**Background**

We supply handling components to machine builders, who fit them into their own loading and assembly cells. Their parts vary in width, so they need a pneumatic parallel gripper with a long stroke. Many lines carry parts over people or finished goods, so the gripper must not drop a part when the air fails. We expect to sell 400 a year.

**Goals**

- Two jaws that move together, 60 mm each, and grip from outside or inside.
- At least 230 N at each jaw in both directions, at 6 bar, measured at the finger mounting face.
- A payload of 2.5 kg, held by friction alone at a coefficient of 0.1, with fingers up to 150 mm long, at 6 bar.
- If the air fails, the payload stays held at any opening, in either gripping direction, with no time limit.
- A full stroke in 0.3 s.
- Seals that a customer's maintenance shop can change.

**Constraints**

- Closed length at most 175 mm, open length 310 mm, width over all connections 140 mm, and height from mounting face to finger face 60 mm. Mass at most 2.5 kg.
- Filtered air from 3 to 8 bar, through 6 mm tube for the jaws. Builders provide the valves and can monitor supply pressure. No electrics except position switches.
- 5 to 80 °C, protection IP40.
- Existing adapter plates: two M5 screws 88 mm apart, with 8 mm centring sleeves.
- Existing fingers: two M5 screws 20 mm apart, with 7 mm centring sleeves.
- Builders' stock switches: magnetic, drop-in, for the 4 mm C-slot. They must be able to read the jaw position.

## Design

**What 2.5 kg on long fingers asks for**

The payload weighs 24.5 N. Two fingers at a friction of 0.1 need 24.5 / (2 × 0.1) = 123 N each. The harder demand is the finger length, because a force 150 mm above the jaw tips it in its guide, and the friction of that tipping eats grip. This settles the jaw's length before anything else.

I also need 230 N at the finger face in the weaker direction. A 25 mm piston with an 8 mm rod gives 0.6 × π/4 × (25² − 8²) = 264 N inward and 295 N outward. A 20 mm piston with the same rod gives 158 N and is out.

**Two cylinders or one**

One central cylinder could drive both jaws through a gear. It must give both jaws' force. A 32 mm bore yields 452 N, or 226 N a jaw before any friction, which is short. The next standard bore, 40 mm, needs 40 mm of height, 3 mm of wall above and nearly 16 mm for slot and jaw. With only a 3 mm floor the finger face already lies above 60 mm.

So I lay two 25 mm cylinders side by side, 36 mm apart, each under its own jaw. They point opposite ways, and jaw, rod and piston on one side are those of the other side turned by 180 degrees. The finger face comes to 51.7 mm. Between the bores stand 11 mm of metal, enough for the two 5.5 mm mounting holes with 2.75 mm left beside the bore.

Each jaw is a T-shaped slide: a foot 17.8 × 8.4 mm and a neck 8.9 mm wide. An end plate joins it to its rod. If the foot ended with the neck, only 37 mm would stay in the slot at full stroke. With 0.1 of slide friction, 264 N at the piston would leave about 90 N at the tip of a 150 mm finger, which fails. I let the foot run on as a low tail, 139 mm in all, so 88 mm stay engaged. The supporting forces then act about 59 mm apart. With piston force P and finger force G, each is (20P + 161G)/59. A part held midway between the jaws pulls 18 mm to the side of each, which adds 18G/59 on the slot's side walls. Solving P = G + 0.2 × both forces gives G = 153 N. At the finger face, in the jaw's own line, the same sum gives 237 N.

At 8 bar, 393 N on a long finger puts about 1.2 kN on each end of the foot. Over half the engaged length and some 6 mm of ledge, that is 5 N/mm² on average and about twice that at the ends, far below the 170 N/mm² or so at which 6063-T6 yields. Wear of the anodising has to be tested, and the channelled tail's bending worked out.

**Keeping the jaws in step**

The foot also carries a rack. A pinion of module 0.8 with 24 teeth lies between both racks and turns 60 / 9.6 rad, or 358 degrees, per stroke. Since each jaw has its own piston, the teeth normally carry only the difference. If one jaw is blocked they see 393 N, or 393 / (5.2 × 0.8 × 0.4) = 236 N/mm² at the root, where case-hardened 16MnCr5 stands about 300 under reversing load. The blow of a jaw stopped at full speed comes on top and still has to be calculated.

**Holding without air**

Trapping air behind check valves fails with the first slow leak. Return springs in the cylinders hold in one direction only. A brake on the jaws holds both ways and at any opening.

Braking one jaw and relying on the pinion for the other means holding 528 N on two faces: 2,640 N of pressing force at a friction of 0.1. Instead I squeeze a row: a pad through the side wall, jaw B, a loose steel disc under the pinion, jaw A, and a backing screw in the far wall. One force then brakes both jaws, each on two faces. With 1,500 N each jaw holds 2 × 0.1 × 1,500 = 300 N, against a 6 bar grip of 264 N inward and 295 N outward. On an assumed friction neither margin is sure, and both need a test.

A plain 1,500 N spring would need an 80 mm piston to release it at 3 bar. I use a small spring and a wedge. The 1:25 blade runs between two caged rollers that travel half its way, so it acts as 1:50. The spring has 1.1 mm wire, ten coils and about 1.8 N/mm. It gives 45 N when the pad touches. I estimate that the wedge runs on by 3.5 mm as the parts give, which leaves 38 N. Less 5 N of seal drag and a tenth for rolling, that makes (38 − 5) × 0.9 × 50 = 1,485 N. A 15 mm piston releases it, at 3 bar only in part.

The wedge can run 10.5 mm past touching, to take up wear and heat. At the end of that reserve I expect 190 N a jaw, still above 123 N. A sight hole in the clamp's underside, behind an M5 plug, shows the brass cage. When the hold is down to about 264 N the cage begins to uncover the hole, and the cap behind the outer roller is then set anew.

**Body, air and switches**

The body is 157 × 77 × 51 mm. Its two air galleries are 3.3 mm wide and run from end to end, 48 diameters deep. In a solid billet that means gun drilling. An extruded 6063 blank brings galleries and rough T-slots along; at 400 a year it is cut to size in the slots, milled on all six sides and hard anodised. The jaws are milled, toothed, case-hardened and ground. Round pieces are turned, and the clamp's block is milled steel.

Two exhaust throttle elbows for 6 mm tube feed the galleries: the lower drives the jaws out, the upper in. Each cylinder takes about 29.5 cm³ × 7 / 0.3 s, or 41 litres of free air a minute. The clamp has its own unthrottled M5 port, so it can vent faster than the grip bleeds away. Its valve switches on about 50 ms before the jaws move.

Two side grooves hold the switches. One lies beside a ring magnet on piston A, the other beside two small magnets in jaw A. There are no other cables.

**Assembly and service**

Plugs, dowels and grease nipple go in first. Each rod cover is a cartridge with bush and lip seal, screwed in from the cylinder's rear with a long pin spanner. Piston and rod follow, then the rear cover and its retaining ring. The disc is laid in, the jaws slide in tail first, and the end plates are screwed on. With both jaws drawn in, the pinion drops into mesh under its screwed cover. The backing screw is set, then the pad goes into the wall, the finished clamp over it, and the clamp's cap is set. For new cylinder seals the end plate, rear cover, piston and rod cover come out again, while jaws, pinion and clamp stay in place.

**Check against the brief**

- Stroke: met. The buffers stand 75.5 mm apart and the piston is 15.5 mm long, leaving 60 mm.
- 230 N a jaw: missed inward. I calculate 237 N inward in the jaw's own line, and 8 N of seal drag would use up the margin. On a part held midway between the jaws it is about 224 N. The bore must grow until 230 N are left there after seal drag, even at a slide friction of 0.15; this takes width and height, and pinion and clamp have to be worked out anew for the higher force.
- 2.5 kg on 150 mm fingers: to be tested. At rest I calculate 153 N before seal drag against 123 N, with a slide friction of 0.1. At 0.15 only 124 N would be left, and seal drag would use that up. Little is left for fast vertical moves. A part could drop there, so the new bore has to be sized for 0.15 as well, and the builders must be told the fastest lift that bore and clamp allow.
- Hold without air: to be tested. I calculate 300 N new and 190 N at the end of the reserve, at an assumed friction of 0.1 on greased steel. Beyond about 20 mm of opening the squeeze passes through the jaws' tails, where a grease channel leaves a floor of only 2.4 mm; its strength and give under the squeeze are still to be calculated. In an 80 °C body I expect about 230 N.
- Stroke in 0.3 s: to be tested.
- Seal change: met. Each rod seal comes out with its cartridge and each piston seal with its piston; the shop needs a long pin spanner. The clamp piston's O-ring comes out once adjusting cap, outer roller and end cap are off, and the cap is then set anew; two more lie under the clamp's block.
- Size: met, with 158 of 175 mm closed, 278 of 310 mm open, 123 of 140 mm wide over throttles and clamp, and 51.7 of 60 mm high. The builder's fitting in the clamp port may stand out up to 38 mm. The larger bore and its clamp may together add at most 17 mm to the width, which still leaves 21 mm for that fitting, and 8.3 mm to the height.
- Mass: about 2 kg by estimate, to be weighed.
- 3 to 8 bar: to be tested. At 3 bar the clamp piston gives 53 N. That frees the jaws, at 45 N of spring and 5 N of drag, but falls just short of the full release, at 50 N and 5 N. The new clamp's piston must be large enough for that too.
- 5 to 80 °C: to be tested.
- IP40: missed. The slots are open above the jaws' tails and admit the 1 mm test wire. Two plain 2 mm holes in the clamp would admit it too, so its vent narrows to 0.8 mm and a plug closes the sight hole. The slots must get covers that also close their ends, where a 2 mm gap runs in beneath each rack; whether jaws and clamp still move as freely has to be tested.
- Adapter, fingers, tube and switch slots: met, with M5 holes 88 mm and finger threads 20 mm apart, sleeve seats of 8 and 7 mm, elbows for 6 mm tube and grooves for the 4 mm C-slot. The switching points are to be tested.

Three points remain. A grip made above about 6.1 bar outward or 6.8 bar inward slips back to 300 N when the clamp takes over; at the end of the reserve it slips back to 190 N, from 3.9 or 4.3 bar up. If the supply sinks slowly, the clamp touches only at about 2.3 bar, when little grip is left, and the full payload on long fingers already slips at 6 × 123 / 153 = 4.8 bar. So the operating instructions must lay down that the clamp's valve goes off half a second after the jaws stop on a part, before the lift, and stays off until the part is set down. If a pressure switch reports too little air before then, the valve drops at once and the part isn't lifted; the switch's setting has to be worked out with the new bore. The half second goes with throttles set for a 0.3 s stroke. Set slower, they let the counter-pressure out later, and the clamp would lock a weak grip, so the wait grows in proportion: one second for a 0.6 s stroke. And the slots have no wipers. Whether dust or chips reach the gripper in the builders' cells is still to be asked; if so, the new covers need wipers.

The model below still has the 25 mm bores and open slots. I won't release it before these are changed and the pressure switch's setting and the fastest lift are laid down for the builders, because a part could fall and IP40 is missed.

design.py (build123d, millimetres) builds the pieces and their assembly, and ends with product, the parts list, where each made piece names the folder of its shop programs. Its other words: bodies: what moves as one, the first standing still; joins: how the copies of a body hold; joints: a tree, each at 0 in the pose drawn; after: joints that move first; flexible: thin and springy; stops: copies that meet at the end of a range; couples: gears, screws, belts and cables; followers: pushed along until they touch; springs: their two ends; order: each copy with the way it comes from, and how far; show: about six seconds of the product at work; planet: wheels on a carrier; yearly: how many are made in a year; spec: the ratings, loads, sizes and flows of such a product; turn: leaves its place by turning; drives: what moves each axis; tools: tool points with their payload. Part 1 of 2:

FILE: design.py
"""Pneumatic long-stroke parallel gripper, 60 mm a jaw, with a spring-applied holding clamp."""

import math
from collections import namedtuple

from build123d import *


# One cut of a hole, measured from its face: drill (pointed), flat (flat-bottomed drill), ream, bore, tap, or cone (a seal's lead-in to d, from depth on).
Cut = namedtuple("Cut", "kind d depth pitch", defaults=(0,))
# Like holes in one face: the face's outward normal, the mouths, the lead-in chamfer, the cuts.
Holes = namedtuple("Holes", "name normal points lead cuts")
LEFT, RIGHT, FRONT, BACK, DOWN, UP = (-1, 0, 0), (1, 0, 0), (0, -1, 0), (0, 1, 0), (0, 0, -1), (0, 0, 1)
DRILL_ANGLE = 140
EDGE = 0.3
FIT = 0.03  # comes off a shaft that runs in a reamed hole
PRESS = 0.03  # twice the tolerance of a bush's seat
CONE, CONE_ANGLE = 0.9, 30  # a seal's lead-in begins so much wider than its bore
CONE_L = CONE / 2 / math.tan(math.radians(CONE_ANGLE))

# Housing
LENGTH, WIDTH, HEIGHT, ROUND = 157, 77, 51, 3
END_X, SIDE_Y = LENGTH / 2, WIDTH / 2
STROKE = 60
TRACK_Y = 18  # each T-slot lies above its cylinder
NECK_W, FOOT_W, FOOT_H, SLOT_Z, SLOT_LEAD = 9, 18, 8.5, 36, 0.4
POCKET_W, POCKET_DEPTH, POCKET_Z, POCKET_R = 9.4, 9.5, 13, 2.5
MOUNT_X = 44
BASE_THREAD_X = 25
SIDE_THREAD_X, SIDE_THREAD_Z = 39.5, (11, 30.5)
BRACKET_X, BRACKET_Z = (-66.5, 24), 27
END_THREAD_Z, END_DOWEL_Z = 33, 15.5
LINE_Z, LINE_DEPTH = 34.3, 0.2

# Sensor grooves: (x of the entry, x of the closed end, z). They take drop-in switches for the 4 mm C-slot (SICK MZC1, Festo SMT-10M),
# whose 4.3 circle lies between their floor and their lips; square inside in place of round
SENSOR_MOUTH, SENSOR_W, SENSOR_LIP, SENSOR_DEPTH, SENSOR_ENTRY = 3.2, 6, 0.8, 4.4, 6.5
SENSOR_GROOVES = [(-72.5, -11, 38.5), (72.5, -10.5, 20.5)]

# Cylinders
CYLINDER_Z, BORE, BORE_DEPTH = 20.5, 25, 88
COVER_SEAT_D, COVER_SEAT_DEPTH, COVER_FIT = 27, 7, 0.08
MOUTH_D, MOUTH_DEPTH = 26, 10  # wider than the piston's seal, which so passes the air recess untouched
CLIP_T, CLIP_GROOVE_D, CLIP_GROOVE_W, CLIP_MARGIN = 1.2, 28.4, 1.3, 1.8  # DIN 472, 27 x 1.2
CLIP_LEAD = 0.4  # a side, on the groove's inner edge, which the cover's O-ring passes
CLIP_LEAD_L = CLIP_LEAD / math.tan(math.radians(CONE_ANGLE))
COVER_T, COVER_BOSS_D, COVER_H = COVER_SEAT_DEPTH - CLIP_MARGIN - CLIP_GROOVE_W, 13, 6.7
GLAND_D, GLAND_L, GLAND_FLANGE, GLAND_NOSE_D, GLAND_LIP_D = 18, 16.5, 3.5, 16.4, 8.6
GLAND_RELIEF_AT, GLAND_RELIEF_W, GLAND_THREAD_END, GLAND_RING_D, GLAND_PINS = 4.5, 2, 11.5, 22, 19.5
ROD_SEAL_D, ROD_SEAL_L = 14, 4.5
BUSH_D, ROD_BUSH_L = 10, 10
BUMPER_D, BUMPER_HOLE, BUMPER_T, BUMPER_SEAT_D, BUMPER_SUNK = 14, 9, 2, 14.5, 1
ROD_D, ROD_THREAD, ROD_THREAD_L = 8, 6, 8
TENON_D, TENON_L, TENON_FLATS, TENON_SUNK, TENON_ANGLE = 7, 4, 6, 2.5, 15  # the flats lie under the rod seal's lip
PISTON_D, PISTON_L = 24.6, 15.5
MAGNET_D, MAGNET_HOLE, MAGNET_T, SPIGOT_L = 22, 14, 3, 3.3
WEAR_ROOT, WEAR_W, WEAR_AT = 22, 4.15, 4.3
SEAL_ROOT, SEAL_W, SEAL_AT = 18, 2.65, 9.5
CORD, CORD_GROOVE, CORD_DEPTH = 1.5, 2, 1.2  # all O-rings, and their grooves
SLIDING_CORD_DEPTH = 1.3  # a ring that slides is squeezed less
COVER_X = END_X - COVER_SEAT_DEPTH
GLAND_DEPTH = BORE_DEPTH - GLAND_FLANGE
GLAND_X, GLAND_BUSH_END = END_X - GLAND_DEPTH, GLAND_L - ROD_SEAL_L
PISTON_X = COVER_X - (BUMPER_T - BUMPER_SUNK) - PISTON_L

# Air ways: the lower gallery drives the jaws out, the upper one drives them in, and a riser releases the clamp
GALLERY_D, GALLERY_Y, GALLERY_Z = 3.3, 31, (7, 32.3)  # extruded in place of gun-drilled, and drilled true at their ends
GALLERIES = [(-GALLERY_Y, z) for z in GALLERY_Z]
PLUG_SUNK = 0.3
PORT_X, PORT_Z, PORT_D, PORT_PITCH = 54, (9.5, 30), 9.728, 0.907  # G1/8
CROSS_Z, LOW_CROSS_X, LOW_CROSS_Z = 31.5, -70.5, 9.2
BASE_PORTS = [(0, 0), (-12, -GALLERY_Y)]  # hoseless: jaws in, jaws out
RECESS_D, RECESS_W = 20, 2
RECESS_TO = {1: (-5.5, -7.5), -1: (8.6, -6.4)}  # at each end, from the cylinder's axis: inward, up
RISER, PILOT_D, PILOT_OUT_Z, PILOT_IN, PILOT_SEAL = (38, 31), 2.5, 33.5, (35, 36.8), (36.5, 35.2)

# Jaws
PLAY = 0.04  # a side, in the T-slot as cut; the anodising leaves 0.025
JAW_L, JAW_H, NECK_L = 139, 15.7, 88
JAW_Z, JAW_END = SLOT_Z + PLAY, JAW_L / 2
JAW_TOP, STEP_X = JAW_Z + JAW_H, NECK_L - JAW_END
JAW_NECK_W, JAW_FOOT_W, JAW_FOOT_H = NECK_W - 2 * PLAY, FOOT_W - 2 * PLAY, FOOT_H - 2 * PLAY
CHANNEL_W, CHANNEL_DEPTH, CHANNEL_R, CHANNEL_X = 5, 6, 0.75, STEP_X + 3.5
TAIL_LEAD, NECK_LEAD = 0.6, 0.4
RELIEF_W, RELIEF_AT = 1.6, 0.3  # grinding relief at the neck's root
FINGER_PITCH, FINGER_EDGE = 10, 7.5
FINGER_X = [STEP_X - FINGER_EDGE - k * FINGER_PITCH for k in range(3)]
FINGER_SCREW_LIFT = (7, 7, 0, 2.4)
SLEEVE_D, SLEEVE_HOLE, SLEEVE_L, SLEEVE_SUNK = 7, 5.3, 4.2, 2.2
JAW_MAGNET_D, JAW_MAGNET_T, JAW_MAGNET_SUNK, JAW_MAGNET_X = 6, 4, 0.2, (-16, -8)  # one shows north and one south, for 7 mT along the upper groove
PLATE_T, PLATE_W, PLATE_Z, PLATE_SINK, PLATE_SINK_D = 9.5, 8.8, 13.3, 4.1, 7.3
PLATE_SCREW_Z = (39.5, 47)
PLATE_PILOT_D, PLATE_PILOT_L, PLATE_PILOT_LEAD, MORTISE_W, MORTISE_L = 6, 1.5, 0.4, TENON_FLATS + 0.2, 10.2
PLATE_PILOT_R = (PLATE_PILOT_D - 0.05) / 2
MARK_X, MARK_Y = 4, 3.1
ROD_L = TENON_SUNK + JAW_END + PISTON_X

# Thrust disc, under the pinion: it floats between the jaws' brake tracks and passes the clamp's force from one to the other
DISC_D, DISC_T, DISC_FLATS, DISC_PIN_X, DISC_PIN_SUNK = 22.85, 3, 22.1, -7.8, 5.3
BRAKE_Y, BRAKE_H = TRACK_Y - DISC_FLATS / 2, DISC_T + 0.2

# Pinion and racks; the tooth tips stand 0.2 clear of the slot's wall
MODULE, TEETH, SHIFT, PRESSURE_ANGLE, BACKLASH = 0.8, 24, 0.5, 20, 0.03
PITCH_R = MODULE * TEETH / 2
PINION_TIP_R, RACK_Y = PITCH_R + (1 + SHIFT) * MODULE, TRACK_Y - PITCH_R - SHIFT * MODULE
RACK_GAPS, RACK_TIP = range(-3, 27), RACK_Y + MODULE
PINION_W, PINION_PLAY = 6, 0.05
PINION_Z = SLOT_Z + DISC_T + PINION_PLAY
CAP_D, CAP_T, CAP_BOSS_D = 24, 5.5, 12
CAP_PINS, CAP_ANGLE = 13.6, 48
JOURNAL_D, JOURNAL_SUNK = 8, 1.2
JOURNAL_Z, CAP_BOSS_Z = SLOT_Z - JOURNAL_SUNK, PINION_Z + PINION_W + PINION_PLAY
NIPPLE_X, NIPPLE_HEAD, NIPPLE_SUNK = 17, 8, 2.2
GREASE_X, GREASE_Z = 5.5, 39.5
BACKING_Z, BACKING_D, BACKING_THREAD_L, BACKING_TIP_D = 40.5, 10, 5.5, 7.6
BACKING_PINS, BACKING_ANGLE = 5.8, -9
WALL = SIDE_Y - TRACK_Y - FOOT_W / 2
BACKING_L = WALL + PLAY

# Clamp
BLOCK_X, BLOCK_T, BLOCK_Z, BLOCK_EDGE = (-15, 42.5), 21.5, (24, 48), 1
BLOCK_FACE = SIDE_Y + BLOCK_T
BLOCK_SCREW_X, BLOCK_SCREW_PITCH, BLOCK_SCREW_Z, BLOCK_SINK = -11.5, 14.9, (27.5, 44.5), 3.2
BLOCK_SCREWS = [(BLOCK_SCREW_X + k * BLOCK_SCREW_PITCH, BLOCK_SCREW_Z[0]) for k in range(4)] + [(BLOCK_SCREW_X, BLOCK_SCREW_Z[1])]
BLOCK_DOWELS = [(BLOCK_SCREW_X, 36), (11, BLOCK_SCREW_Z[0])]
CLAMP_Y, CLAMP_Z, PAD_Z = 49.3, 38.5, 39.5
ADJUSTER_D, ADJUSTER_PINS, ADJUSTER_ANGLE = 16, 12, 64
END_CAP_D, END_CAP_L, END_CAP_PINS, END_CAP_ANGLE = 17, 4.2, 11.5, 107
# A spring draws a wedge between two caged rollers, and air pushes it back. The rollers go half its way, so the 1:25 slope works as 1:50.
# The pad squeezes a row of hardened steel: jaw B, thrust disc, jaw A, backing screw. Each jaw is braked on two plain faces.
# The wedge runs on by 3.5 while the parts give. There 38 N of spring, less 5 N of seal drag and a tenth for rolling, press the pad with 1500 N,
# and at a friction of 0.1 each jaw holds 300 N. The rest of the reserve takes up 0.15 of wear and heat, with 190 N a jaw left at its end.
# 3 bar give 53 N, and the jaws are free at 45 N of spring
CLAMP_BORE, CLAMP_STROKE, CLAMP_RESERVE, CLAMP_MOUTH = 15, 3, 10.5, 8.7
CLAMP_PISTON_X, CLAMP_PISTON_L, CLAMP_LAND, CLAMP_TAIL_D, SPRING_POCKET_D, SPRING_POCKET = 19, 10, 4, 12.6, 10.8, 8.8
CLAMP_DEPTH = BLOCK_X[1] - CLAMP_PISTON_X + CLAMP_STROKE
SPRING_X, SPRING_D, SPRING_WIRE, SPRING_COILS, SPRING_FREE = 6.5, 10.5, 1.1, 10, 45
ROLLER_D, ROLLER_L, ROLLER_X = 4, 8, -3.5
CAGE_L, CAGE_W, CAGE_H, CAGE_PLAY, EYE_W, EYE_H, EYE_R = 6.8, 10, 9.6, 0.1, 4.4, 7.6, 1.2
WEDGE_D, WEDGE_T, WEDGE_TAPER, WEDGE_X, WEDGE_HEAD_T = 7.4, 3.6, 1 / 25, -10, 1.2
WEDGE_L, BLADE_L = CLAMP_PISTON_X + SPRING_POCKET - WEDGE_X, ROLLER_X + (CAGE_L + CLAMP_STROKE) / 2 + CAGE_PLAY - WEDGE_X
SPRING_L = WEDGE_X + WEDGE_L - WEDGE_HEAD_T - SPRING_X
WINDOW_X = (ROLLER_X - (CAGE_L + CLAMP_STROKE) / 2 - CAGE_PLAY, ROLLER_X + (CAGE_L + CLAMP_RESERVE) / 2 + CAGE_PLAY)
WINDOW_H, WINDOW_DEPTH, WINDOW_R, WINDOW_INSET = CAGE_H + CAGE_PLAY, 16.8, 1.6, 1.1
WINDOW_CORNERS = [(x + s * WINDOW_INSET, CLAMP_Z + t * (WINDOW_H / 2 - WINDOW_INSET)) for x, s in zip(WINDOW_X, (1, -1)) for t in (-s, s)]
VENT_X, SIGHT_X = 11, -3  # the brass cage begins to uncover the sight hole when the hold is down to the rated grip
PAD_D, PAD_HEAD_D, PAD_ROOM, PAD_LIFT = 6.5, 12, 5.4, CLAMP_STROKE / 2 * WEDGE_TAPER
PAD_Y, PAD_BACK = TRACK_Y + JAW_FOOT_W / 2, CLAMP_Y - WEDGE_T / 2 - ROLLER_D
PAD_L, PAD_SHANK = PAD_BACK - PAD_Y, SIDE_Y + SLIDING_CORD_DEPTH - PAD_Y
ADJUSTER_NOSE_D, ADJUSTER_NOSE_L = 14.4, 1
ADJUSTER_T = BLOCK_FACE - (CLAMP_Y + WEDGE_T / 2 + ROLLER_D)

# Throttle elbows, measured out from the housing's side
BANJO, BANJO_BALL, BANJO_AT = 14.4, 20, 10.6
SOCKET_D, SOCKET_X, TUBE_D = 13, (10.4, 21), 6
HEX_AF, HEX_AT, HEX_T, HEX_ANGLES, NEEDLE_ANGLES = 14, 19, 3.6, (-4, 12), (28, 28)

HOUSING_HOLES = [
    Holes("mounting holes for M5", UP, [(s * MOUNT_X, 0, HEIGHT) for s in (-1, 1)], EDGE, [Cut("drill", 5.5, HEIGHT + 1), Cut("flat", 10, 21)]),
    Holes("pinion pocket", UP, [(0, 0, HEIGHT)], 0.2, [Cut("flat", CAP_D - 1, HEIGHT - SLOT_Z), Cut("flat", JOURNAL_D - 0.2, HEIGHT - JOURNAL_Z), Cut("bore", JOURNAL_D, HEIGHT - JOURNAL_Z), Cut("tap", CAP_D, CAP_T + 1.5, 1)]),
    Holes("grease nipple seat", UP, [(NIPPLE_X, 0, HEIGHT)], 0, [Cut("drill", 5.8, HEIGHT - GREASE_Z), Cut("flat", NIPPLE_HEAD + 0.3, NIPPLE_SUNK), Cut("ream", 6, 8.5)]),
    Holes("pin of the thrust disc", UP, [(DISC_PIN_X, 0, SLOT_Z)], 0, [Cut("drill", 2.8, DISC_PIN_SUNK + 0.6), Cut("ream", 2.98, DISC_PIN_SUNK)]),
    Holes("seats for centring sleeves", DOWN, [(s * MOUNT_X, 0, 0) for s in (-1, 1)], EDGE, [Cut("flat", 7.8, 2.5), Cut("bore", 8, 2.5)]),
    Holes("mounting threads", DOWN, [(s * BASE_THREAD_X, 0, 0) for s in (-1, 1)], 0.2, [Cut("drill", 5, 13), Cut("tap", 6, 10, 1)]),
    *[Holes(name, DOWN, [(x, y, 0)], 0.2, [Cut("drill", 4.2, top), Cut("tap", 5, 6.5, 0.8)]) for name, (x, y), top in (
        ("hoseless port, jaws in", BASE_PORTS[0], CROSS_Z - 0.5), ("hoseless port, jaws out", BASE_PORTS[1], GALLERY_Z[0] + 1), ("riser to the clamp", RISER, PILOT_OUT_Z + 1))],
    Holes("air ports G1/8", FRONT, [(PORT_X, -SIDE_Y, z) for z in PORT_Z], 0.1, [Cut("flat", 8.8, 7.8), Cut("tap", PORT_D, 6.4, PORT_PITCH)]),
    Holes("cross drilling to both rod chambers", FRONT, [(0, -SIDE_Y, CROSS_Z)], 0.2, [Cut("drill", 4.2, 40), Cut("tap", 5, 6.5, 0.8)]),
    Holes("cross drilling to the far cylinder", FRONT, [(LOW_CROSS_X, -SIDE_Y, LOW_CROSS_Z)], 0.2, [Cut("drill", 4.2, 40.6), Cut("tap", 5, 6.5, 0.8)]),
    Holes("spare port", FRONT, [(0, -SIDE_Y, LOW_CROSS_Z)], 0.2, [Cut("drill", 4.2, 9.5), Cut("tap", 5, 6.5, 0.8)]),
    Holes("threads for a sensor bracket", FRONT, [(x, -SIDE_Y, BRACKET_Z) for x in BRACKET_X], 0.2, [Cut("flat", 4.2, 6.5), Cut("tap", 5, 5.2, 0.8)]),
    Holes("backing screw", FRONT, [(0, -SIDE_Y, BACKING_Z)], EDGE, [Cut("drill", BACKING_TIP_D + 0.2, WALL + 0.5), Cut("flat", BACKING_D - 1, BACKING_THREAD_L + 4.5), Cut("tap", BACKING_D, BACKING_THREAD_L + 3, 1)]),
    Holes("sensor entries", FRONT, [(x, -SIDE_Y, z) for x, _, z in SENSOR_GROOVES], 0, [Cut("flat", SENSOR_ENTRY, SENSOR_DEPTH)]),
    Holes("side threads", BACK, [(-SIDE_THREAD_X, SIDE_Y, z) for z in SIDE_THREAD_Z], 0, [Cut("flat", 4.2, 8.7), Cut("tap", 5, 7.5, 0.8)]),
    Holes("clamp port M5", BACK, [(SIDE_THREAD_X, SIDE_Y, SIDE_THREAD_Z[0])], 0, [Cut("drill", 4.2, 9.5), Cut("tap", 5, 5.2, 0.8)]),
    Holes("cross drilling, far half", BACK, [(0, SIDE_Y, CROSS_Z)], 0.2, [Cut("drill", 4.2, 40), Cut("tap", 5, 6.5, 0.8)]),
    Holes("pad guide", BACK, [(0, SIDE_Y, PAD_Z)], EDGE, [Cut("drill", PAD_D - 0.2, WALL + 2), Cut("ream", PAD_D, WALL + 1)]),
    Holes("clamp screws", BACK, [(x, SIDE_Y, z) for x, z in BLOCK_SCREWS], 0.2, [Cut("drill", 2.5, 8.4), Cut("tap", 3, 7.5, 0.5)]),
    Holes("clamp dowels", BACK, [(x, SIDE_Y, z) for x, z in BLOCK_DOWELS], EDGE, [Cut("drill", 2.8, 5.6), Cut("ream", 2.98, 5)]),
    Holes("air to the clamp", BACK, [(RISER[0], SIDE_Y, PILOT_OUT_Z)], 0, [Cut("drill", PILOT_D, SIDE_Y - RISER[1])]),
]
for way in (LEFT, RIGHT):
    side = way[0]
    deep = GLAND_DEPTH + GLAND_L + 0.1
    HOUSING_HOLES += [
        Holes("cylinder", way, [(side * END_X, -side * TRACK_Y, CYLINDER_Z)], 0, [
            Cut("flat", COVER_SEAT_D - 0.5, COVER_SEAT_DEPTH), Cut("flat", MOUTH_D, MOUTH_DEPTH), Cut("flat", BORE - 0.5, BORE_DEPTH), Cut("flat", GLAND_RING_D, BORE_DEPTH + CORD_DEPTH), Cut("flat", GLAND_D - 1, deep),
            Cut("cone", COVER_SEAT_D, 0), Cut("cone", BORE, MOUTH_DEPTH), Cut("bore", COVER_SEAT_D, COVER_SEAT_DEPTH), Cut("bore", BORE, BORE_DEPTH), Cut("tap", GLAND_D, GLAND_DEPTH + GLAND_THREAD_END + 2, 1)]),
        Holes("rod passage", way, [(side * END_X, side * TRACK_Y, CYLINDER_Z)], 0, [Cut("drill", ROD_D + 0.5, LENGTH - deep + 0.6)]),
        Holes("gallery ends and corner threads", way, [(side * END_X, s * y, z) for s in (1, -1) for y, z in GALLERIES], 0.2, [Cut("flat", 4.2, 8.2), Cut("tap", 5, 6.5, 0.8)]),
        Holes("end thread", way, [(side * END_X, 0, END_THREAD_Z)], 0, [Cut("drill", 4.2, 11), Cut("tap", 5, 8, 0.8)]),
        Holes("end dowel seat", way, [(side * END_X, 0, END_DOWEL_Z)], 0.2, [Cut("flat", 3.8, 5.8), Cut("ream", 4, 5.2)]),
    ]

JAW_HOLES = [
    Holes("finger threads with sleeve seats", UP, [(x, 0, JAW_H) for x in FINGER_X], 0.2, [Cut("drill", 4.2, JAW_H + 3), Cut("flat", SLEEVE_D, SLEEVE_SUNK), Cut("tap", 5, JAW_H + 1.7, 0.8)]),
    Holes("lower thread for the end plate", LEFT, [(-JAW_END, 0, PLATE_SCREW_Z[0] - JAW_Z)], 0.2, [Cut("drill", 3.3, 11), Cut("tap", 4, 8.5, 0.7)]),
    Holes("upper thread with the pilot's seat", LEFT, [(-JAW_END, 0, PLATE_SCREW_Z[1] - JAW_Z)], EDGE, [Cut("drill", 3.3, 11), Cut("flat", PLATE_PILOT_D, PLATE_PILOT_L + EDGE), Cut("tap", 4, 8.5, 0.7)]),
    Holes("magnet pockets", FRONT, [(x, -JAW_FOOT_W / 2, JAW_FOOT_H / 2) for x in JAW_MAGNET_X], 0, [Cut("flat", JAW_MAGNET_D + 0.1, JAW_MAGNET_T + JAW_MAGNET_SUNK)]),
]

PLATE_HOLES = [
    Holes("rod screw", LEFT, [(-PLATE_T, 0, CYLINDER_Z)], 0, [Cut("drill", 4.5, PLATE_T + 0.5), Cut("flat", PLATE_SINK_D, PLATE_SINK)]),
    Holes("jaw screws", LEFT, [(-PLATE_T, 0, z) for z in PLATE_SCREW_Z], 0, [Cut("drill", 4.3, PLATE_T + PLATE_PILOT_L + 0.5)]),
]
PLATE_MARKS = [Holes("marks", UP, [(-MARK_X, s * MARK_Y, JAW_TOP) for s in (-1, 1)], 0.45, [Cut("drill", 1.2, 1.2)])]

BLOCK_HOLES = [
    Holes("screws", BACK, [(x, BLOCK_FACE, z) for x, z in BLOCK_SCREWS], 0, [Cut("drill", 3.2, BLOCK_T + 0.5), Cut("flat", 5.8, BLOCK_SINK)]),
    Holes("adjusting cap", BACK, [(0, BLOCK_FACE, PAD_Z)], 0, [Cut("flat", ADJUSTER_D - 1, 7.3), Cut("tap", ADJUSTER_D, 5.8, 1)]),
    Holes("cylinder", RIGHT, [(BLOCK_X[1], CLAMP_Y, CLAMP_Z)], 0.2, [
        Cut("flat", END_CAP_D - 1, CLAMP_MOUTH), Cut("flat", CLAMP_BORE - 0.5, CLAMP_DEPTH), Cut("flat", SPRING_POCKET_D, BLOCK_X[1] - SPRING_X),
        Cut("flat", WEDGE_D + 0.8, BLOCK_X[1] - WINDOW_X[1] + 1), Cut("flat", WEDGE_D + 0.4, BLOCK_X[1] - WEDGE_X + CLAMP_STROKE + 0.3),
        Cut("cone", CLAMP_BORE, CLAMP_MOUTH), Cut("bore", CLAMP_BORE, CLAMP_DEPTH), Cut("tap", END_CAP_D, END_CAP_L + 2, 1)]),
    Holes("room for the pad's head", FRONT, [(0, SIDE_Y, PAD_Z)], EDGE, [Cut("flat", PAD_HEAD_D + 0.2, PAD_ROOM)]),
    Holes("O-ring seat", FRONT, [(PILOT_SEAL[0], SIDE_Y, PILOT_SEAL[1])], 0, [Cut("flat", 10, CORD_DEPTH)]),
    Holes("air inlet", FRONT, [(PILOT_IN[0], SIDE_Y, PILOT_IN[1])], 0, [Cut("drill", 2, 5)]),
    Holes("dowels", FRONT, [(x, SIDE_Y, z) for x, z in BLOCK_DOWELS], EDGE, [Cut("drill", 2.8, 3.9), Cut("ream", 3.03, 3.3)]),
    Holes("vent of the spring room, too narrow for a 1 mm wire", DOWN, [(VENT_X, CLAMP_Y, BLOCK_Z[0])], 0, [Cut("drill", 0.8, 9.6), Cut("drill", 2, 7.5)]),
    Holes("sight hole with its plug's thread", DOWN, [(SIGHT_X, CLAMP_Y, BLOCK_Z[0])], 0.2, [Cut("drill", 2, 10.5), Cut("drill", 4.2, 7.2), Cut("tap", 5, 5.8, 0.8)]),
]


def pin_holes(circle, z, d, depth, lead=0):
    """Two holes for a pin spanner."""
    return Holes("spanner holes", UP, [(s * circle / 2, 0, z) for s in (-1, 1)], lead, [Cut("drill", d, depth)])


ROD_HOLE = Holes("plate thread", DOWN, [(0, 0, 0)], 0.2, [Cut("drill", 3.3, 13), Cut("tap", 4, 10.6, 0.7)])
PISTON_HOLE = Holes("rod thread", DOWN, [(0, 0, 0)], 0.2, [Cut("drill", 5, 11.5), Cut("tap", ROD_THREAD, ROD_THREAD_L + 1.6, 1)])
PISTON_PINS = pin_holes(18, PISTON_L, 2.5, 1.4)
GLAND_HOLES = pin_holes(GLAND_PINS, 0, 2.5, 1.8)
COVER_HOLE = Holes("puller thread", UP, [(0, 0, COVER_H)], 0.2, [Cut("drill", 2.5, 4), Cut("tap", 3, 3.1, 0.5)])
CAP_HOLES = pin_holes(CAP_PINS, 0, 3, 3)
BACKING_HOLES = pin_holes(BACKING_PINS, 0, 1.5, 2.5)
ADJUSTER_HOLES = pin_holes(ADJUSTER_PINS, 0, 2, 2.2)
END_CAP_HOLES = pin_holes(END_CAP_PINS, 0, 2, 1.8, 0.2)
END_CAP_RECESS = Holes("room for the piston's tail", DOWN, [(0, 0, -END_CAP_L)], 0, [Cut("flat", CLAMP_TAIL_D + 0.4, CLAMP_PISTON_X + CLAMP_PISTON_L + CLAMP_RESERVE + END_CAP_L - BLOCK_X[1])])
DISC_HOLES = [Holes(name, UP, [(x, 0, DISC_T)], 0, [Cut("drill", d, DISC_T + 1)]) for name, x, d in (("journal", 0, JOURNAL_D + 0.2), ("pin", DISC_PIN_X, 3.2))]


def at(point, normal, spin=0):
    """The place at point whose z is normal, turned about it by spin; its x is the product's x, or y on the ends."""
    return Plane(point, x_dir=(0, 1, 0) if normal[0] else (1, 0, 0), z_dir=normal).location * Rot(0, 0, spin)


def point_length(d):
    return d / 2 / math.tan(math.radians(DRILL_ANGLE / 2))


def section(points):
    """A half section of (diameter, z) points, to revolve about z."""
    with BuildSketch(Plane.XZ) as sketch:
        Polygon(*[(d / 2, z) for d, z in points], align=None)
    return sketch.sketch


def hole_form(holes):
    """The room of one hole, its mouth at the origin."""
    widest = max(cut.d for cut in holes.cuts)
    with BuildPart() as form:
        for cut in holes.cuts:
            if cut.kind == "cone":
                revolve(section([(0, -cut.depth), (cut.d + CONE, -cut.depth), (cut.d, -cut.depth - CONE_L), (0, -cut.depth - CONE_L)]), Axis.Z)
            else:
                point = point_length(cut.d) if cut.kind == "drill" else 0
                revolve(section([(0, 0), (cut.d, 0), (cut.d, -cut.depth), (0, -cut.depth - point)]), Axis.Z)
        if holes.lead:
            revolve(section([(0, 0), (widest + 2 * holes.lead, 0), (widest, -holes.lead), (0, -holes.lead)]), Axis.Z)
    return form.part


def hole_forms(*table):
    return [at(point, holes.normal) * form for holes in table for form in [hole_form(holes)] for point in holes.points]


def groove(d, root, z, width):
    """Four points of a rising outline: a groove that begins at z."""
    return [(d, z), (root, z), (root, z + width), (d, z + width)]


def make_housing():
    with BuildPart() as housing:
        Box(LENGTH, WIDTH, HEIGHT, align=(Align.CENTER, Align.CENTER, Align.MIN))
        fillet(housing.edges(), ROUND)
        # T-slots and air galleries run from end to end
        with BuildSketch(Plane.YZ):
            with Locations((-TRACK_Y, SLOT_Z), (TRACK_Y, SLOT_Z)):
                Rectangle(FOOT_W, FOOT_H, align=(Align.CENTER, Align.MIN))
                Rectangle(NECK_W, HEIGHT - SLOT_Z, align=(Align.CENTER, Align.MIN))
            with Locations(*GALLERIES):
                Circle(GALLERY_D / 2)
        extrude(amount=END_X, both=True, mode=Mode.SUBTRACT)
        add(hole_forms(*HOUSING_HOLES), mode=Mode.SUBTRACT)
        for side in (-1, 1):
            # Lead-in for the jaws' feet
            with BuildSketch(Plane.YZ.offset(side * END_X)):
                with Locations(*[(y, SLOT_Z + FOOT_H / 2) for y in (-TRACK_Y, TRACK_Y)]):
                    RectangleRounded(FOOT_W + 2 * SLOT_LEAD, FOOT_H + 2 * SLOT_LEAD, SLOT_LEAD + 0.5)
            extrude(amount=-side * SLOT_LEAD, taper=45, mode=Mode.SUBTRACT)
            # Pocket for the end plate
            with BuildSketch(Plane.YZ.offset(side * END_X)):
                with Locations((side * TRACK_Y, POCKET_Z)):
                    RectangleRounded(POCKET_W, SLOT_Z + 2 * POCKET_R - POCKET_Z, POCKET_R, align=(Align.CENTER, Align.MIN))
            extrude(amount=-side * POCKET_DEPTH, mode=Mode.SUBTRACT)
            # Groove of the retaining ring
            with BuildSketch(Plane.YZ.offset(side * (END_X - CLIP_MARGIN))):
                with Locations((-side * TRACK_Y, CYLINDER_Z)):
                    Circle(CLIP_GROOVE_D / 2)
            extrude(amount=-side * CLIP_GROOVE_W, mode=Mode.SUBTRACT)
            # Lead-in from that groove to the seat of the cover's O-ring
            with Locations(at((side * (END_X - CLIP_MARGIN - CLIP_GROOVE_W), -side * TRACK_Y, CYLINDER_Z), (side, 0, 0))):
                Cone(COVER_SEAT_D / 2, COVER_SEAT_D / 2 + CLIP_LEAD, CLIP_LEAD_L, align=(Align.CENTER, Align.CENTER, Align.MAX), mode=Mode.SUBTRACT)
            # Recess that joins the rear chamber to the lower gallery, behind the cover's shoulder
            inward, up = RECESS_TO[side]
            with BuildSketch(Plane.YZ.offset(side * (END_X - MOUTH_DEPTH))):
                with Locations((side * (inward / 2 - TRACK_Y), CYLINDER_Z + up / 2)):
                    SlotCenterToCenter(math.hypot(inward, up), RECESS_D, rotation=math.degrees(math.atan2(up, side * inward)))
            extrude(amount=side * RECESS_W, mode=Mode.SUBTRACT)
        # Recess that leads grease from the nipple to the pinion
        with BuildSketch(Plane.XY.offset(GREASE_Z)):
            SlotCenterPoint((GREASE_X / 2, 0), (GREASE_X, 0), RECESS_D)
        extrude(amount=RECESS_W, mode=Mode.SUBTRACT)
        # Sensor grooves
        for width, start in ((SENSOR_MOUTH, 0), (SENSOR_W, SENSOR_LIP)):
            with BuildSketch(Plane.XZ.offset(SIDE_Y - start)):
                for entry, end, z in SENSOR_GROOVES:
                    SlotCenterPoint(((entry + end) / 2, z), (end, z), width)
            extrude(amount=start - SENSOR_DEPTH, mode=Mode.SUBTRACT)
        # Fine line along the clamp side, on both sides of the block
        for start, end in ((BLOCK_X[0], -END_X), (BLOCK_X[1], END_X)):
            with BuildSketch(Plane.YZ.offset(start)):
                Polygon((SIDE_Y - LINE_DEPTH, LINE_Z), (SIDE_Y, LINE_Z - LINE_DEPTH), (SIDE_Y, LINE_Z + LINE_DEPTH), align=None)
            extrude(amount=end - start, mode=Mode.SUBTRACT)
    return housing.part


def make_jaw():
    """Origin under the middle of the foot; the rack faces +y."""
    pitch, slope = math.pi * MODULE, math.tan(math.radians(PRESSURE_ANGLE))
    half, outer = pitch / 4 + BACKLASH / 2, -JAW_FOOT_W / 2
    with BuildPart() as jaw:
        # The foot; the plain brake track runs under its rack
        with BuildSketch(Plane.YZ):
            Polygon((outer, 0), (BRAKE_Y, 0), (BRAKE_Y, BRAKE_H), (RACK_TIP, BRAKE_H), (RACK_TIP, JAW_FOOT_H), (outer, JAW_FOOT_H), align=None)
        extrude(amount=JAW_END, both=True)
        # Lead-in all round the tail's end
        with BuildSketch(Plane.YZ.offset(JAW_END)):
            with Locations((outer + TAIL_LEAD, TAIL_LEAD)):
                Rectangle(BRAKE_Y - outer - 2 * TAIL_LEAD, JAW_FOOT_H - 2 * TAIL_LEAD, align=Align.MIN)
        extrude(amount=-JAW_L, taper=-45, mode=Mode.INTERSECT)
        with Locations((-JAW_END, 0, 0)):
            Box(NECK_L, JAW_NECK_W, JAW_H, align=(Align.MIN, Align.CENTER, Align.MIN))
        fillet(jaw.edges().filter_by(Axis.Y).filter_by_position(Axis.X, STEP_X, STEP_X).sort_by(Axis.Z)[0], CHANNEL_R)
        # Lead-in of the neck
        with BuildSketch(Plane.XY.offset(JAW_FOOT_H + RELIEF_AT)):
            with Locations(*[(STEP_X, s * JAW_NECK_W / 2) for s in (-1, 1)]):
                RegularPolygon(NECK_LEAD, 4)
        extrude(amount=JAW_H, mode=Mode.SUBTRACT)
        # The channel lightens the tail and holds grease
        with BuildPart(mode=Mode.SUBTRACT) as channel:
            with BuildSketch(Plane.XY.offset(JAW_FOOT_H)):
                SlotCenterPoint((JAW_END, 0), (CHANNEL_X, 0), CHANNEL_W)
            extrude(amount=-CHANNEL_DEPTH)
            fillet(channel.edges().group_by(Axis.Z)[0], CHANNEL_R)
        with BuildSketch(Plane.YZ.offset(-JAW_END)):
            for s in (-1, 1):
                with Locations((s * (JAW_NECK_W / 2 + RELIEF_AT + 1), JAW_FOOT_H + RELIEF_AT + 1)):
                    SlotCenterToCenter(2 * math.sqrt(2), RELIEF_W, rotation=s * 45)
        extrude(amount=NECK_L + 1, mode=Mode.SUBTRACT)
        with BuildSketch():
            with Locations(*[(k * pitch, RACK_Y) for k in RACK_GAPS]):
                Polygon(*[(s * (half + y * slope), y) for s, y in ((-1, -1.25 * MODULE), (1, -1.25 * MODULE), (1, 1.25 * MODULE), (-1, 1.25 * MODULE))], align=None)
        extrude(amount=JAW_FOOT_H, mode=Mode.SUBTRACT)
        add(hole_forms(*JAW_HOLES), mode=Mode.SUBTRACT)
    return jaw.part


def make_end_plate():
    """Origin on the floor, under the face that meets jaw and rod."""
    with BuildPart() as plate:
        with Locations((0, 0, PLATE_Z)):
            Box(PLATE_T, PLATE_W, JAW_TOP - PLATE_Z, align=(Align.MAX, Align.CENTER, Align.MIN))
        fillet(plate.edges().filter_by(Axis.X).group_by(Axis.Z)[0], POCKET_R)
        chamfer(plate.faces().sort_by(Axis.X)[-1].edges().sort_by(Axis.Z)[:-1], EDGE)
        # A pilot centres the plate on the jaw, and a mortise keeps the rod from turning
        with BuildSketch(Plane.YZ):
            with Locations((0, PLATE_SCREW_Z[1])):
                Circle(PLATE_PILOT_R)
        extrude(amount=PLATE_PILOT_L)
        chamfer(plate.edges().group_by(Axis.X)[-1], PLATE_PILOT_LEAD)
        with BuildSketch(Plane.YZ):
            with Locations((0, CYLINDER_Z)):
                SlotOverall(MORTISE_L, MORTISE_W, rotation=90)
        extrude(amount=-TENON_SUNK, mode=Mode.SUBTRACT)
        chamfer(plate.edges(Select.LAST).group_by(Axis.X)[-1], EDGE)
        with BuildSketch(Plane.YZ.offset(-PLATE_T)):
            SlotCenterPoint((0, sum(PLATE_SCREW_Z) / 2), (0, PLATE_SCREW_Z[1]), PLATE_SINK_D)
        extrude(amount=PLATE_SINK, mode=Mode.SUBTRACT)
        add(hole_forms(*PLATE_HOLES), mode=Mode.SUBTRACT)
    return plate.part


def make_marked_end_plate():
    with BuildPart() as plate:
        add(make_end_plate())
        add(hole_forms(*PLATE_MARKS), mode=Mode.SUBTRACT)
    return plate.part


ROD_RELIEF = (4.6, 2)
ROD_CONE_END = TENON_L + (ROD_D - FIT - TENON_D) / 2 / math.tan(math.radians(TENON_ANGLE))
ROD_OUTLINE = [(TENON_D - 2 * EDGE, 0), (TENON_D, EDGE), (TENON_D, TENON_L), (ROD_D - FIT, ROD_CONE_END),
               (ROD_D - FIT, ROD_L - EDGE), (ROD_D - FIT - 2 * EDGE, ROD_L), (ROD_RELIEF[0], ROD_L), (ROD_RELIEF[0], ROD_L + ROD_RELIEF[1]),
               (ROD_THREAD, ROD_L + ROD_RELIEF[1]), (ROD_THREAD, ROD_L + ROD_THREAD_L - 0.7), (ROD_THREAD - 1.4, ROD_L + ROD_THREAD_L)]


def solid_section(outline):
    return section([(0, outline[0][1]), *outline, (0, outline[-1][1])])


def make_piston_rod():
    with BuildPart() as rod:
        revolve(solid_section(ROD_OUTLINE), Axis.Z)
        with Locations(*[(s * (TENON_FLATS + ROD_D) / 2, 0, 0) for s in (-1, 1)]):
            Box(ROD_D, ROD_D, TENON_L, align=(Align.CENTER, Align.CENTER, Align.MIN), mode=Mode.SUBTRACT)
        add(hole_forms(ROD_HOLE), mode=Mode.SUBTRACT)
    return rod.part


SPIGOT_D = MAGNET_HOLE - 0.08
PISTON_OUTLINE = [(SPIGOT_D - 2 * EDGE, 0), (SPIGOT_D, EDGE), (SPIGOT_D, SPIGOT_L), (PISTON_D - 2 * EDGE, SPIGOT_L), (PISTON_D, SPIGOT_L + EDGE),
                  *groove(PISTON_D, WEAR_ROOT, WEAR_AT, WEAR_W), *groove(PISTON_D, SEAL_ROOT, SEAL_AT, SEAL_W), (PISTON_D, PISTON_L - 1.2), (PISTON_D - 2.4, PISTON_L)]


def make_piston():
    with BuildPart() as piston:
        revolve(solid_section(PISTON_OUTLINE), Axis.Z)
        add(hole_forms(PISTON_HOLE, PISTON_PINS), mode=Mode.SUBTRACT)
    return piston.part


GLAND_FIT_D = BORE - COVER_FIT
GLAND_OUTLINE = [(GLAND_NOSE_D - 0.4, -GLAND_L), (GLAND_NOSE_D, 0.2 - GLAND_L), (GLAND_NOSE_D, -GLAND_THREAD_END), (GLAND_D, (GLAND_D - GLAND_NOSE_D) / 2 - GLAND_THREAD_END),
                 *groove(GLAND_D, GLAND_NOSE_D, -GLAND_RELIEF_AT - GLAND_RELIEF_W, GLAND_RELIEF_W), (GLAND_D, -GLAND_FLANGE),
                 (GLAND_FIT_D - 2 * EDGE, -GLAND_FLANGE), (GLAND_FIT_D, EDGE - GLAND_FLANGE), (GLAND_FIT_D, -EDGE), (GLAND_FIT_D - 2 * EDGE, 0)]
GLAND_INSIDE = [(BUMPER_SEAT_D, 0), (BUMPER_SEAT_D, -BUMPER_SUNK), (GLAND_LIP_D, -BUMPER_SUNK), (GLAND_LIP_D, ROD_BUSH_L - GLAND_BUSH_END), (BUSH_D, ROD_BUSH_L - GLAND_BUSH_END),
                (BUSH_D, 0.5 - GLAND_BUSH_END), (BUSH_D + 1, -GLAND_BUSH_END), (ROD_SEAL_D, -GLAND_BUSH_END), (ROD_SEAL_D, 1.2 - GLAND_L), (ROD_SEAL_D + CONE, -GLAND_L)]


def make_rod_cover():
    """A cartridge, M18 x 1, that a long pin spanner takes out with its bush and seal; its flange is centred by the cylinder's bore."""
    with BuildPart() as cover:
        revolve(section(GLAND_OUTLINE + GLAND_INSIDE), Axis.Z)
        add(hole_forms(GLAND_HOLES), mode=Mode.SUBTRACT)
    return cover.part


COVER_D = COVER_SEAT_D - COVER_FIT
COVER_OUTLINE = [(COVER_D - 0.3, 0), (COVER_D, 0.15), *groove(COVER_D, COVER_SEAT_D - 2 * CORD_DEPTH, (COVER_T - CORD_GROOVE) / 2, CORD_GROOVE), (COVER_D, COVER_T),
                 (COVER_BOSS_D, COVER_T), (COVER_BOSS_D, COVER_H - 0.5), (COVER_BOSS_D - 1, COVER_H)]


def make_rear_cover():
    with BuildPart() as cover:
        revolve(solid_section(COVER_OUTLINE), Axis.Z)
        Cylinder(BUMPER_SEAT_D / 2, BUMPER_SUNK, align=(Align.CENTER, Align.CENTER, Align.MIN), mode=Mode.SUBTRACT)
        add(hole_forms(COVER_HOLE), mode=Mode.SUBTRACT)
    return cover.part


def make_pinion():
    alpha = math.radians(PRESSURE_ANGLE)
    base, root, tip = PITCH_R * math.cos(alpha), PINION_TIP_R - 2.25 * MODULE, PINION_TIP_R
    half = ((math.pi / 2 + 2 * SHIFT * math.tan(alpha)) * MODULE - BACKLASH) / (2 * PITCH_R) + math.tan(alpha) - alpha
    rolls = [k / 5 * math.sqrt((tip / base) ** 2 - 1) for k in range(6)]
    flank = [(base * math.hypot(1, t), half - t + math.atan(t)) for t in rolls]
    lower, upper = ([(r * math.cos(a), s * r * math.sin(a)) for r, a in flank] for s in (-1, 1))
    with BuildPart() as pinion:
        with BuildSketch() as tooth:
            with BuildLine():
                Spline(*lower)
                ThreePointArc(lower[-1], (tip, 0), upper[-1])
                Spline(*upper)
                Polyline(upper[0], (0, 0), lower[0])
            make_face()
            with PolarLocations(0, TEETH):
                add(tooth.face())
            Circle(root)
        extrude(amount=PINION_W)
        revolve(solid_section([(BUSH_D + 1, 0), (BUSH_D, 0.5), (BUSH_D, PINION_W - 0.5), (BUSH_D + 1, PINION_W)]), Axis.Z, mode=Mode.SUBTRACT)
    return pinion.part


CAP_OUTLINE = [(JOURNAL_D - FIT - 2 * EDGE, JOURNAL_Z - HEIGHT), (JOURNAL_D - FIT, JOURNAL_Z - HEIGHT + EDGE), (JOURNAL_D - FIT, CAP_BOSS_Z - HEIGHT), (CAP_BOSS_D, CAP_BOSS_Z - HEIGHT),
               (CAP_BOSS_D, -CAP_T), (CAP_D - 1.2, -CAP_T), (CAP_D, 0.6 - CAP_T), (CAP_D, -0.5), (CAP_D - 1, 0)]


def make_pinion_cover():
    """M24 x 1, with the pinion's journal; it is screwed down until the journal stands in its seat."""
    with BuildPart() as cover:
        revolve(solid_section(CAP_OUTLINE), Axis.Z)
        add(hole_forms(CAP_HOLES), mode=Mode.SUBTRACT)
    return cover.part


DISC_OUTLINE = [(DISC_D - 2 * EDGE, 0), (DISC_D, EDGE), (DISC_D, DISC_T - EDGE), (DISC_D - 2 * EDGE, DISC_T)]


def make_thrust_disc():
    """Its flats bear on the jaws; journal and pin have play in it, and only keep it in place."""
    with BuildPart() as disc:
        revolve(solid_section(DISC_OUTLINE), Axis.Z)
        Box(DISC_D, DISC_FLATS, DISC_T, align=(Align.CENTER, Align.CENTER, Align.MIN), mode=Mode.INTERSECT)
        add(hole_forms(*DISC_HOLES), mode=Mode.SUBTRACT)
    return disc.part


BACKING_OUTLINE = [(BACKING_TIP_D - 2 * EDGE, -BACKING_L), (BACKING_TIP_D, EDGE - BACKING_L), (BACKING_TIP_D, -BACKING_THREAD_L), (BACKING_D - 1.4, -BACKING_THREAD_L),
                   (BACKING_D, 0.7 - BACKING_THREAD_L), (BACKING_D, -0.6), (BACKING_D - 1.2, 0)]


def make_backing_screw():
    """M10 x 1, the clamp's anvil. It is run in until jaw A binds, backed off by 9 degrees, which centres that jaw in its anodised slot, and fixed with thread locker."""
    with BuildPart() as screw:
        revolve(solid_section(BACKING_OUTLINE), Axis.Z)
        add(hole_forms(BACKING_HOLES), mode=Mode.SUBTRACT)
    return screw.part


SLEEVE_FIT_D, SLEEVE_EDGE = SLEEVE_D - 0.02, 0.2


def make_centring_sleeve():
    with BuildPart() as sleeve:
        Cylinder(SLEEVE_FIT_D / 2, SLEEVE_L, align=(Align.CENTER, Align.CENTER, Align.MIN))
        chamfer(sleeve.edges().filter_by(GeomType.CIRCLE), SLEEVE_EDGE)
        Hole(SLEEVE_HOLE / 2)
    return sleeve.part


def make_clamp_housing():
    """In the product's coordinates."""
    with BuildPart() as block:
        with Locations((BLOCK_X[0], SIDE_Y, BLOCK_Z[0])):
            Box(BLOCK_X[1] - BLOCK_X[0], BLOCK_T, BLOCK_Z[1] - BLOCK_Z[0], align=Align.MIN)
        chamfer(block.edges().filter_by(Axis.Y), BLOCK_EDGE)
        chamfer(block.faces().sort_by(Axis.Y)[-1].edges(), 0.2)
        add(hole_forms(*BLOCK_HOLES), mode=Mode.SUBTRACT)
        # Window in which the cage slides, with its corners cleared
        with BuildSketch(Plane.XZ.offset(-SIDE_Y)):
            with Locations((WINDOW_X[0], CLAMP_Z)):
                Rectangle(WINDOW_X[1] - WINDOW_X[0], WINDOW_H, align=(Align.MIN, Align.CENTER))
            with Locations(*WINDOW_CORNERS):
                Circle(WINDOW_R)
        extrude(amount=-WINDOW_DEPTH, mode=Mode.SUBTRACT)
    return block.part


CAGE_SLOT_W, CAGE_SLOT_H = ROLLER_D + CAGE_PLAY, ROLLER_L + CAGE_PLAY


def make_roller_cage():
    """It keeps the rollers opposite each other, and its eye keeps the wedge's blade upright. At each release the wedge's shoulder sets it back to the window's end."""
    with BuildPart() as cage:
        Box(CAGE_L, CAGE_W, CAGE_H)
        with BuildSketch(Plane.YZ):
            RectangleRounded(EYE_W, EYE_H, EYE_R)
        extrude(amount=CAGE_L, both=True, mode=Mode.SUBTRACT)
        chamfer(cage.edges(Select.LAST).group_by(Axis.X)[-1], EDGE)
        Box(CAGE_SLOT_W, CAGE_W, CAGE_SLOT_H, mode=Mode.SUBTRACT)
    return cage.part


WEDGE_HEAD_D, WEDGE_HEAD_AT = SPRING_POCKET_D - 0.1, WEDGE_L - WEDGE_HEAD_T
WEDGE_OUTLINE = [(WEDGE_D - 2 * EDGE, 0), (WEDGE_D, EDGE), (WEDGE_D, WEDGE_HEAD_AT - EDGE), (WEDGE_D + 2 * EDGE, WEDGE_HEAD_AT), (WEDGE_HEAD_D, WEDGE_HEAD_AT),
                 (WEDGE_HEAD_D, WEDGE_L - EDGE), (WEDGE_HEAD_D - 2 * EDGE, WEDGE_L)]


def ramp(z):
    """How far the wedge's sloping face lies from its axis, z from its thick tip."""
    return WEDGE_T / 2 - (z - ROLLER_X + WEDGE_X) * WEDGE_TAPER


def make_wedge():
    """The spring lies round its plain shank, and presses its head into the piston."""
    with BuildPart() as wedge:
        revolve(solid_section(WEDGE_OUTLINE), Axis.Z)
        with BuildSketch(Plane.XZ):
            Polygon((WEDGE_T / 2, 0), (WEDGE_D, 0), (WEDGE_D, BLADE_L), (WEDGE_T / 2, BLADE_L), align=None)
            Polygon((-WEDGE_D, 0), (-ramp(0), 0), (-ramp(BLADE_L), BLADE_L), (-WEDGE_D, BLADE_L), align=None)
        extrude(amount=WEDGE_D, both=True, mode=Mode.SUBTRACT)
    return wedge.part


CLAMP_PISTON_D, CLAMP_PISTON_ROOT = CLAMP_BORE - 0.1, CLAMP_BORE - 2 * SLIDING_CORD_DEPTH

CLAMP_PISTON_OUTLINE = [(CLAMP_PISTON_D - 2 * EDGE, 0), (CLAMP_PISTON_D, EDGE), *groove(CLAMP_PISTON_D, CLAMP_PISTON_ROOT, (CLAMP_LAND - CORD_GROOVE) / 2, CORD_GROOVE), (CLAMP_PISTON_D, CLAMP_LAND),
                        (CLAMP_TAIL_D, CLAMP_LAND), (CLAMP_TAIL_D, CLAMP_PISTON_L - EDGE), (CLAMP_TAIL_D - 2 * EDGE, CLAMP_PISTON_L)]
CLAMP_PISTON_HOLE = Holes("spring pocket", DOWN, [(0, 0, 0)], 0, [Cut("flat", SPRING_POCKET_D, SPRING_POCKET)])


def make_clamp_piston():
    with BuildPart() as piston:
        revolve(solid_section(CLAMP_PISTON_OUTLINE), Axis.Z)
        add(hole_forms(CLAMP_PISTON_HOLE), mode=Mode.SUBTRACT)
    return piston.part


PAD_FIT_D, PAD_RELIEF_D, PAD_RELIEF_W = PAD_D - 0.05, 5.6, 1
PAD_OUTLINE = [(PAD_FIT_D - 2 * EDGE, 0), (PAD_FIT_D, EDGE), (PAD_FIT_D, PAD_SHANK), (PAD_HEAD_D, PAD_SHANK), (PAD_HEAD_D, PAD_L - EDGE), (PAD_HEAD_D - 2 * EDGE, PAD_L)]


def make_clamp_pad():
    with BuildPart() as pad:
        revolve(solid_section(PAD_OUTLINE), Axis.Z)
        with BuildSketch(Plane.XZ):
            with Locations((PAD_RELIEF_D / 2, PAD_SHANK)):
                SlotOverall(PAD_D, PAD_RELIEF_W, align=(Align.MIN, Align.MAX))
        revolve(axis=Axis.Z, mode=Mode.SUBTRACT)
    return pad.part


ADJUSTER_THREAD_L = ADJUSTER_T - ADJUSTER_NOSE_L
ADJUSTER_OUTLINE = [(ADJUSTER_NOSE_D - 2 * EDGE, -ADJUSTER_T), (ADJUSTER_NOSE_D, EDGE - ADJUSTER_T), (ADJUSTER_NOSE_D, -ADJUSTER_THREAD_L), (ADJUSTER_D - 1.2, -ADJUSTER_THREAD_L),
                    (ADJUSTER_D, 0.6 - ADJUSTER_THREAD_L), (ADJUSTER_D, -EDGE), (ADJUSTER_D - 2 * EDGE, 0)]


def make_adjusting_cap():
    """M16 x 1; the outer roller runs on its nose. With the clamp released it is run in until the jaws bind, backed off by 22 degrees, and fixed with thread locker."""
    with BuildPart() as cap:
        revolve(solid_section(ADJUSTER_OUTLINE), Axis.Z)
        add(hole_forms(ADJUSTER_HOLES), mode=Mode.SUBTRACT)
    return cap.part


END_CAP_OUTLINE = [(END_CAP_D - 1.3, -END_CAP_L), (END_CAP_D, 0.65 - END_CAP_L), (END_CAP_D, -0.4), (END_CAP_D - 0.8, 0)]


def make_clamp_end_cap():
    """M17 x 1, set flush with thread sealant."""
    with BuildPart() as cap:
        revolve(solid_section(END_CAP_OUTLINE), Axis.Z)
        add(hole_forms(END_CAP_HOLES, END_CAP_RECESS), mode=Mode.SUBTRACT)
    return cap.part


def ring(outside, inside, length):
    with BuildPart() as part:
        Cylinder(outside / 2, length, align=(Align.CENTER, Align.CENTER, Align.MIN))
        Hole(inside / 2)
    return part.part


def make_clamp_spring():
    return ring(SPRING_D, SPRING_D - 2 * SPRING_WIRE, SPRING_L)


# Bought parts


def make_cap_screw(d, length, head, key):
    """ISO 4762."""
    with BuildPart() as screw:
        revolve(solid_section([(0.76 * d, -length), (d, 0.12 * d - length), (d, 0), (head, 0), (head, 0.9 * d), (0.9 * head, d)]), Axis.Z)
        with BuildSketch(Plane.XY.offset(d)):
            RegularPolygon(key / 2, 6, major_radius=False)
        extrude(amount=-0.55 * d, mode=Mode.SUBTRACT)
    return screw.part


def make_plug(d):
    """ISO 4026, as long as it is thick; set with thread sealant."""
    with BuildPart() as plug:
        revolve(solid_section([(0.76 * d, -d), (d, -0.88 * d), (d, 0)]), Axis.Z)
        with BuildSketch():
            RegularPolygon(d / 4, 6, major_radius=False)
        extrude(amount=-0.39 * d, mode=Mode.SUBTRACT)
    return plug.part


def make_pin(d, length):
    """Dowel, roller or disc magnet."""
    with BuildPart() as pin:
        Cylinder(d / 2, length, align=(Align.CENTER, Align.CENTER, Align.MIN))
        chamfer(pin.edges().filter_by(GeomType.CIRCLE), 0.2)
    return pin.part


def make_o_ring(bore):
    with BuildPart() as o_ring:
        Torus((bore + CORD) / 2, CORD / 2)
    return o_ring.part


def make_piston_seal():
    """Compact double-acting seal, drawn unsqueezed."""
    with BuildPart() as seal:
        with BuildSketch(Plane.XZ):
            with Locations((SEAL_ROOT / 2, 0)):
                SlotOverall(3.9, 2.1, align=(Align.MIN, Align.CENTER))
        revolve(axis=Axis.Z)
    return seal.part


def make_rod_seal():
    """Lip seal with wiper, drawn unsqueezed; the lips face +z."""
    with BuildPart() as seal:
        revolve(section([(7.6, 0), (9, 0.6), (10, 0), (13.2, 0), (14, 1), (14, 2), (14.6, 3.6), (12.6, 4), (11, 2), (9.4, 4), (7.4, 3.6), (8.2, 1.6)]), Axis.Z)
    return seal.part


def make_wear_ring():
    with BuildPart() as band:
        add(ring(BORE - 0.05, WEAR_ROOT, 4))
        Box(BORE, 1, 10, align=(Align.MIN, Align.CENTER, Align.CENTER), mode=Mode.SUBTRACT)
    return band.part


def make_retaining_ring():
    with BuildPart() as clip:
        with BuildSketch():
            Circle(CLIP_GROOVE_D / 2)
            with Locations((0, 0.5)):
                Circle(CLIP_GROOVE_D / 2 - 2.3, mode=Mode.SUBTRACT)
            with Locations((-4.4, 10.5), (4.4, 10.5)):
                Circle(2.1)
                Circle(1, mode=Mode.SUBTRACT)
            Rectangle(4.4, CLIP_GROOVE_D, align=(Align.CENTER, Align.MIN), mode=Mode.SUBTRACT)
        extrude(amount=CLIP_T)
    return clip.part


def make_grease_nipple():
    """DIN 3405 funnel nipple, driven in."""
    with BuildPart() as nipple:
        revolve(section([(1.5, -5.5), (5.4, -5.5), (6.06, -5), (6.06, 0), (NIPPLE_HEAD, 0), (NIPPLE_HEAD, 1.8), (7.4, 2.1), (6, 2.1), (2.2, 0.6), (1.5, 0.6)]), Axis.Z)
        with Locations((0, 0, -0.1)):
            Sphere(1.1)
    return nipple.part


def make_throttle_body():
    """The swivelling elbow; its push-in socket for 6 mm tube points along +x."""
    start, end = SOCKET_X
    with BuildPart() as body:
        with Locations((0, 0, BANJO_AT)):
            Box(BANJO, BANJO, BANJO)
            Sphere(BANJO_BALL / 2, mode=Mode.INTERSECT)
        along = at((0, 0, BANJO_AT), RIGHT)
        add(along * revolve(solid_section([(10.4, 6), (10.4, start - 1.6), (SOCKET_D, start), (SOCKET_D, end - 1.4), (11.6, end - 1), (11.6, end)]), Axis.Z, mode=Mode.PRIVATE))
        add(along * revolve(solid_section([(4, 0), (4, start), (TUBE_D, start), (TUBE_D, end - 4), (9, end - 4), (9, end - 2.5), (8, end - 2.5), (8, end)]), Axis.Z, mode=Mode.PRIVATE), mode=Mode.SUBTRACT)
        Cylinder(5, 60, mode=Mode.SUBTRACT)
    return body.part


def make_throttle_screw():
    """The hollow screw, G1/8, that holds the elbow and its needle."""
    with BuildPart() as screw:
        with BuildSketch(Plane.XY.offset(HEX_AT)):
            RegularPolygon(HEX_AF / 2, 6, major_radius=False)
        extrude(amount=HEX_T)
        revolve(solid_section([(16.4, HEX_AT), (16.4, HEX_AT + HEX_T - 0.7), (HEX_AF, HEX_AT + HEX_T)]), Axis.Z, mode=Mode.INTERSECT)
        revolve(solid_section([(8.6, -5), (PORT_D, -4.4), (PORT_D, 0), (10, 0), *groove(10, 7, BANJO_AT - 3, 6), (10, HEX_AT)]), Axis.Z)
        revolve(solid_section([(4, -5), (4, BANJO_AT + 3), (5, BANJO_AT + 3), (5, HEX_AT + HEX_T - 0.5), (6, HEX_AT + HEX_T)]), Axis.Z, mode=Mode.SUBTRACT)
        with Locations((0, 0, BANJO_AT)):
            Cylinder(1.6, 12, rotation=(0, 90, 0), mode=Mode.SUBTRACT)
    return screw.part


def make_throttle_needle():
    top = HEX_AT + HEX_T + 2
    with BuildPart() as needle:
        revolve(solid_section([(1, BANJO_AT + 1), (3, BANJO_AT + 3), (5, BANJO_AT + 3), (5, top - EDGE), (4.4, top)]), Axis.Z)
        with Locations((0, 0, top)):
            Box(6, 0.8, 2.4, mode=Mode.SUBTRACT)
    return needle.part


def make_release_ring():
    with BuildPart() as release:
        revolve(section([(TUBE_D + 0.2, -4), (9, -4), (9, -2.5), (8, -2.5), (8, 1.3), (13, 1.3), (13, 2.7), (12.6, 2.9), (7, 2.9), (TUBE_D + 0.2, 2.5)]), Axis.Z)
    return release.part


def cylinder_at(x):
    """On the near cylinder's axis, z toward its rear."""
    return at((x, -TRACK_Y, CYLINDER_Z), RIGHT)


def clamp_at(x):
    return at((x, CLAMP_Y, CLAMP_Z), RIGHT)


SIDES = [Rot(0, 0, 0), Rot(0, 0, 180)]  # jaw A with its cylinder, then jaw B
SLEEVES = [side * Pos(x, -TRACK_Y, JAW_TOP - SLEEVE_SUNK) for side in SIDES for x in FINGER_X[::2]]
THROTTLES = [at((PORT_X, -SIDE_Y, z), FRONT) for z in PORT_Z]
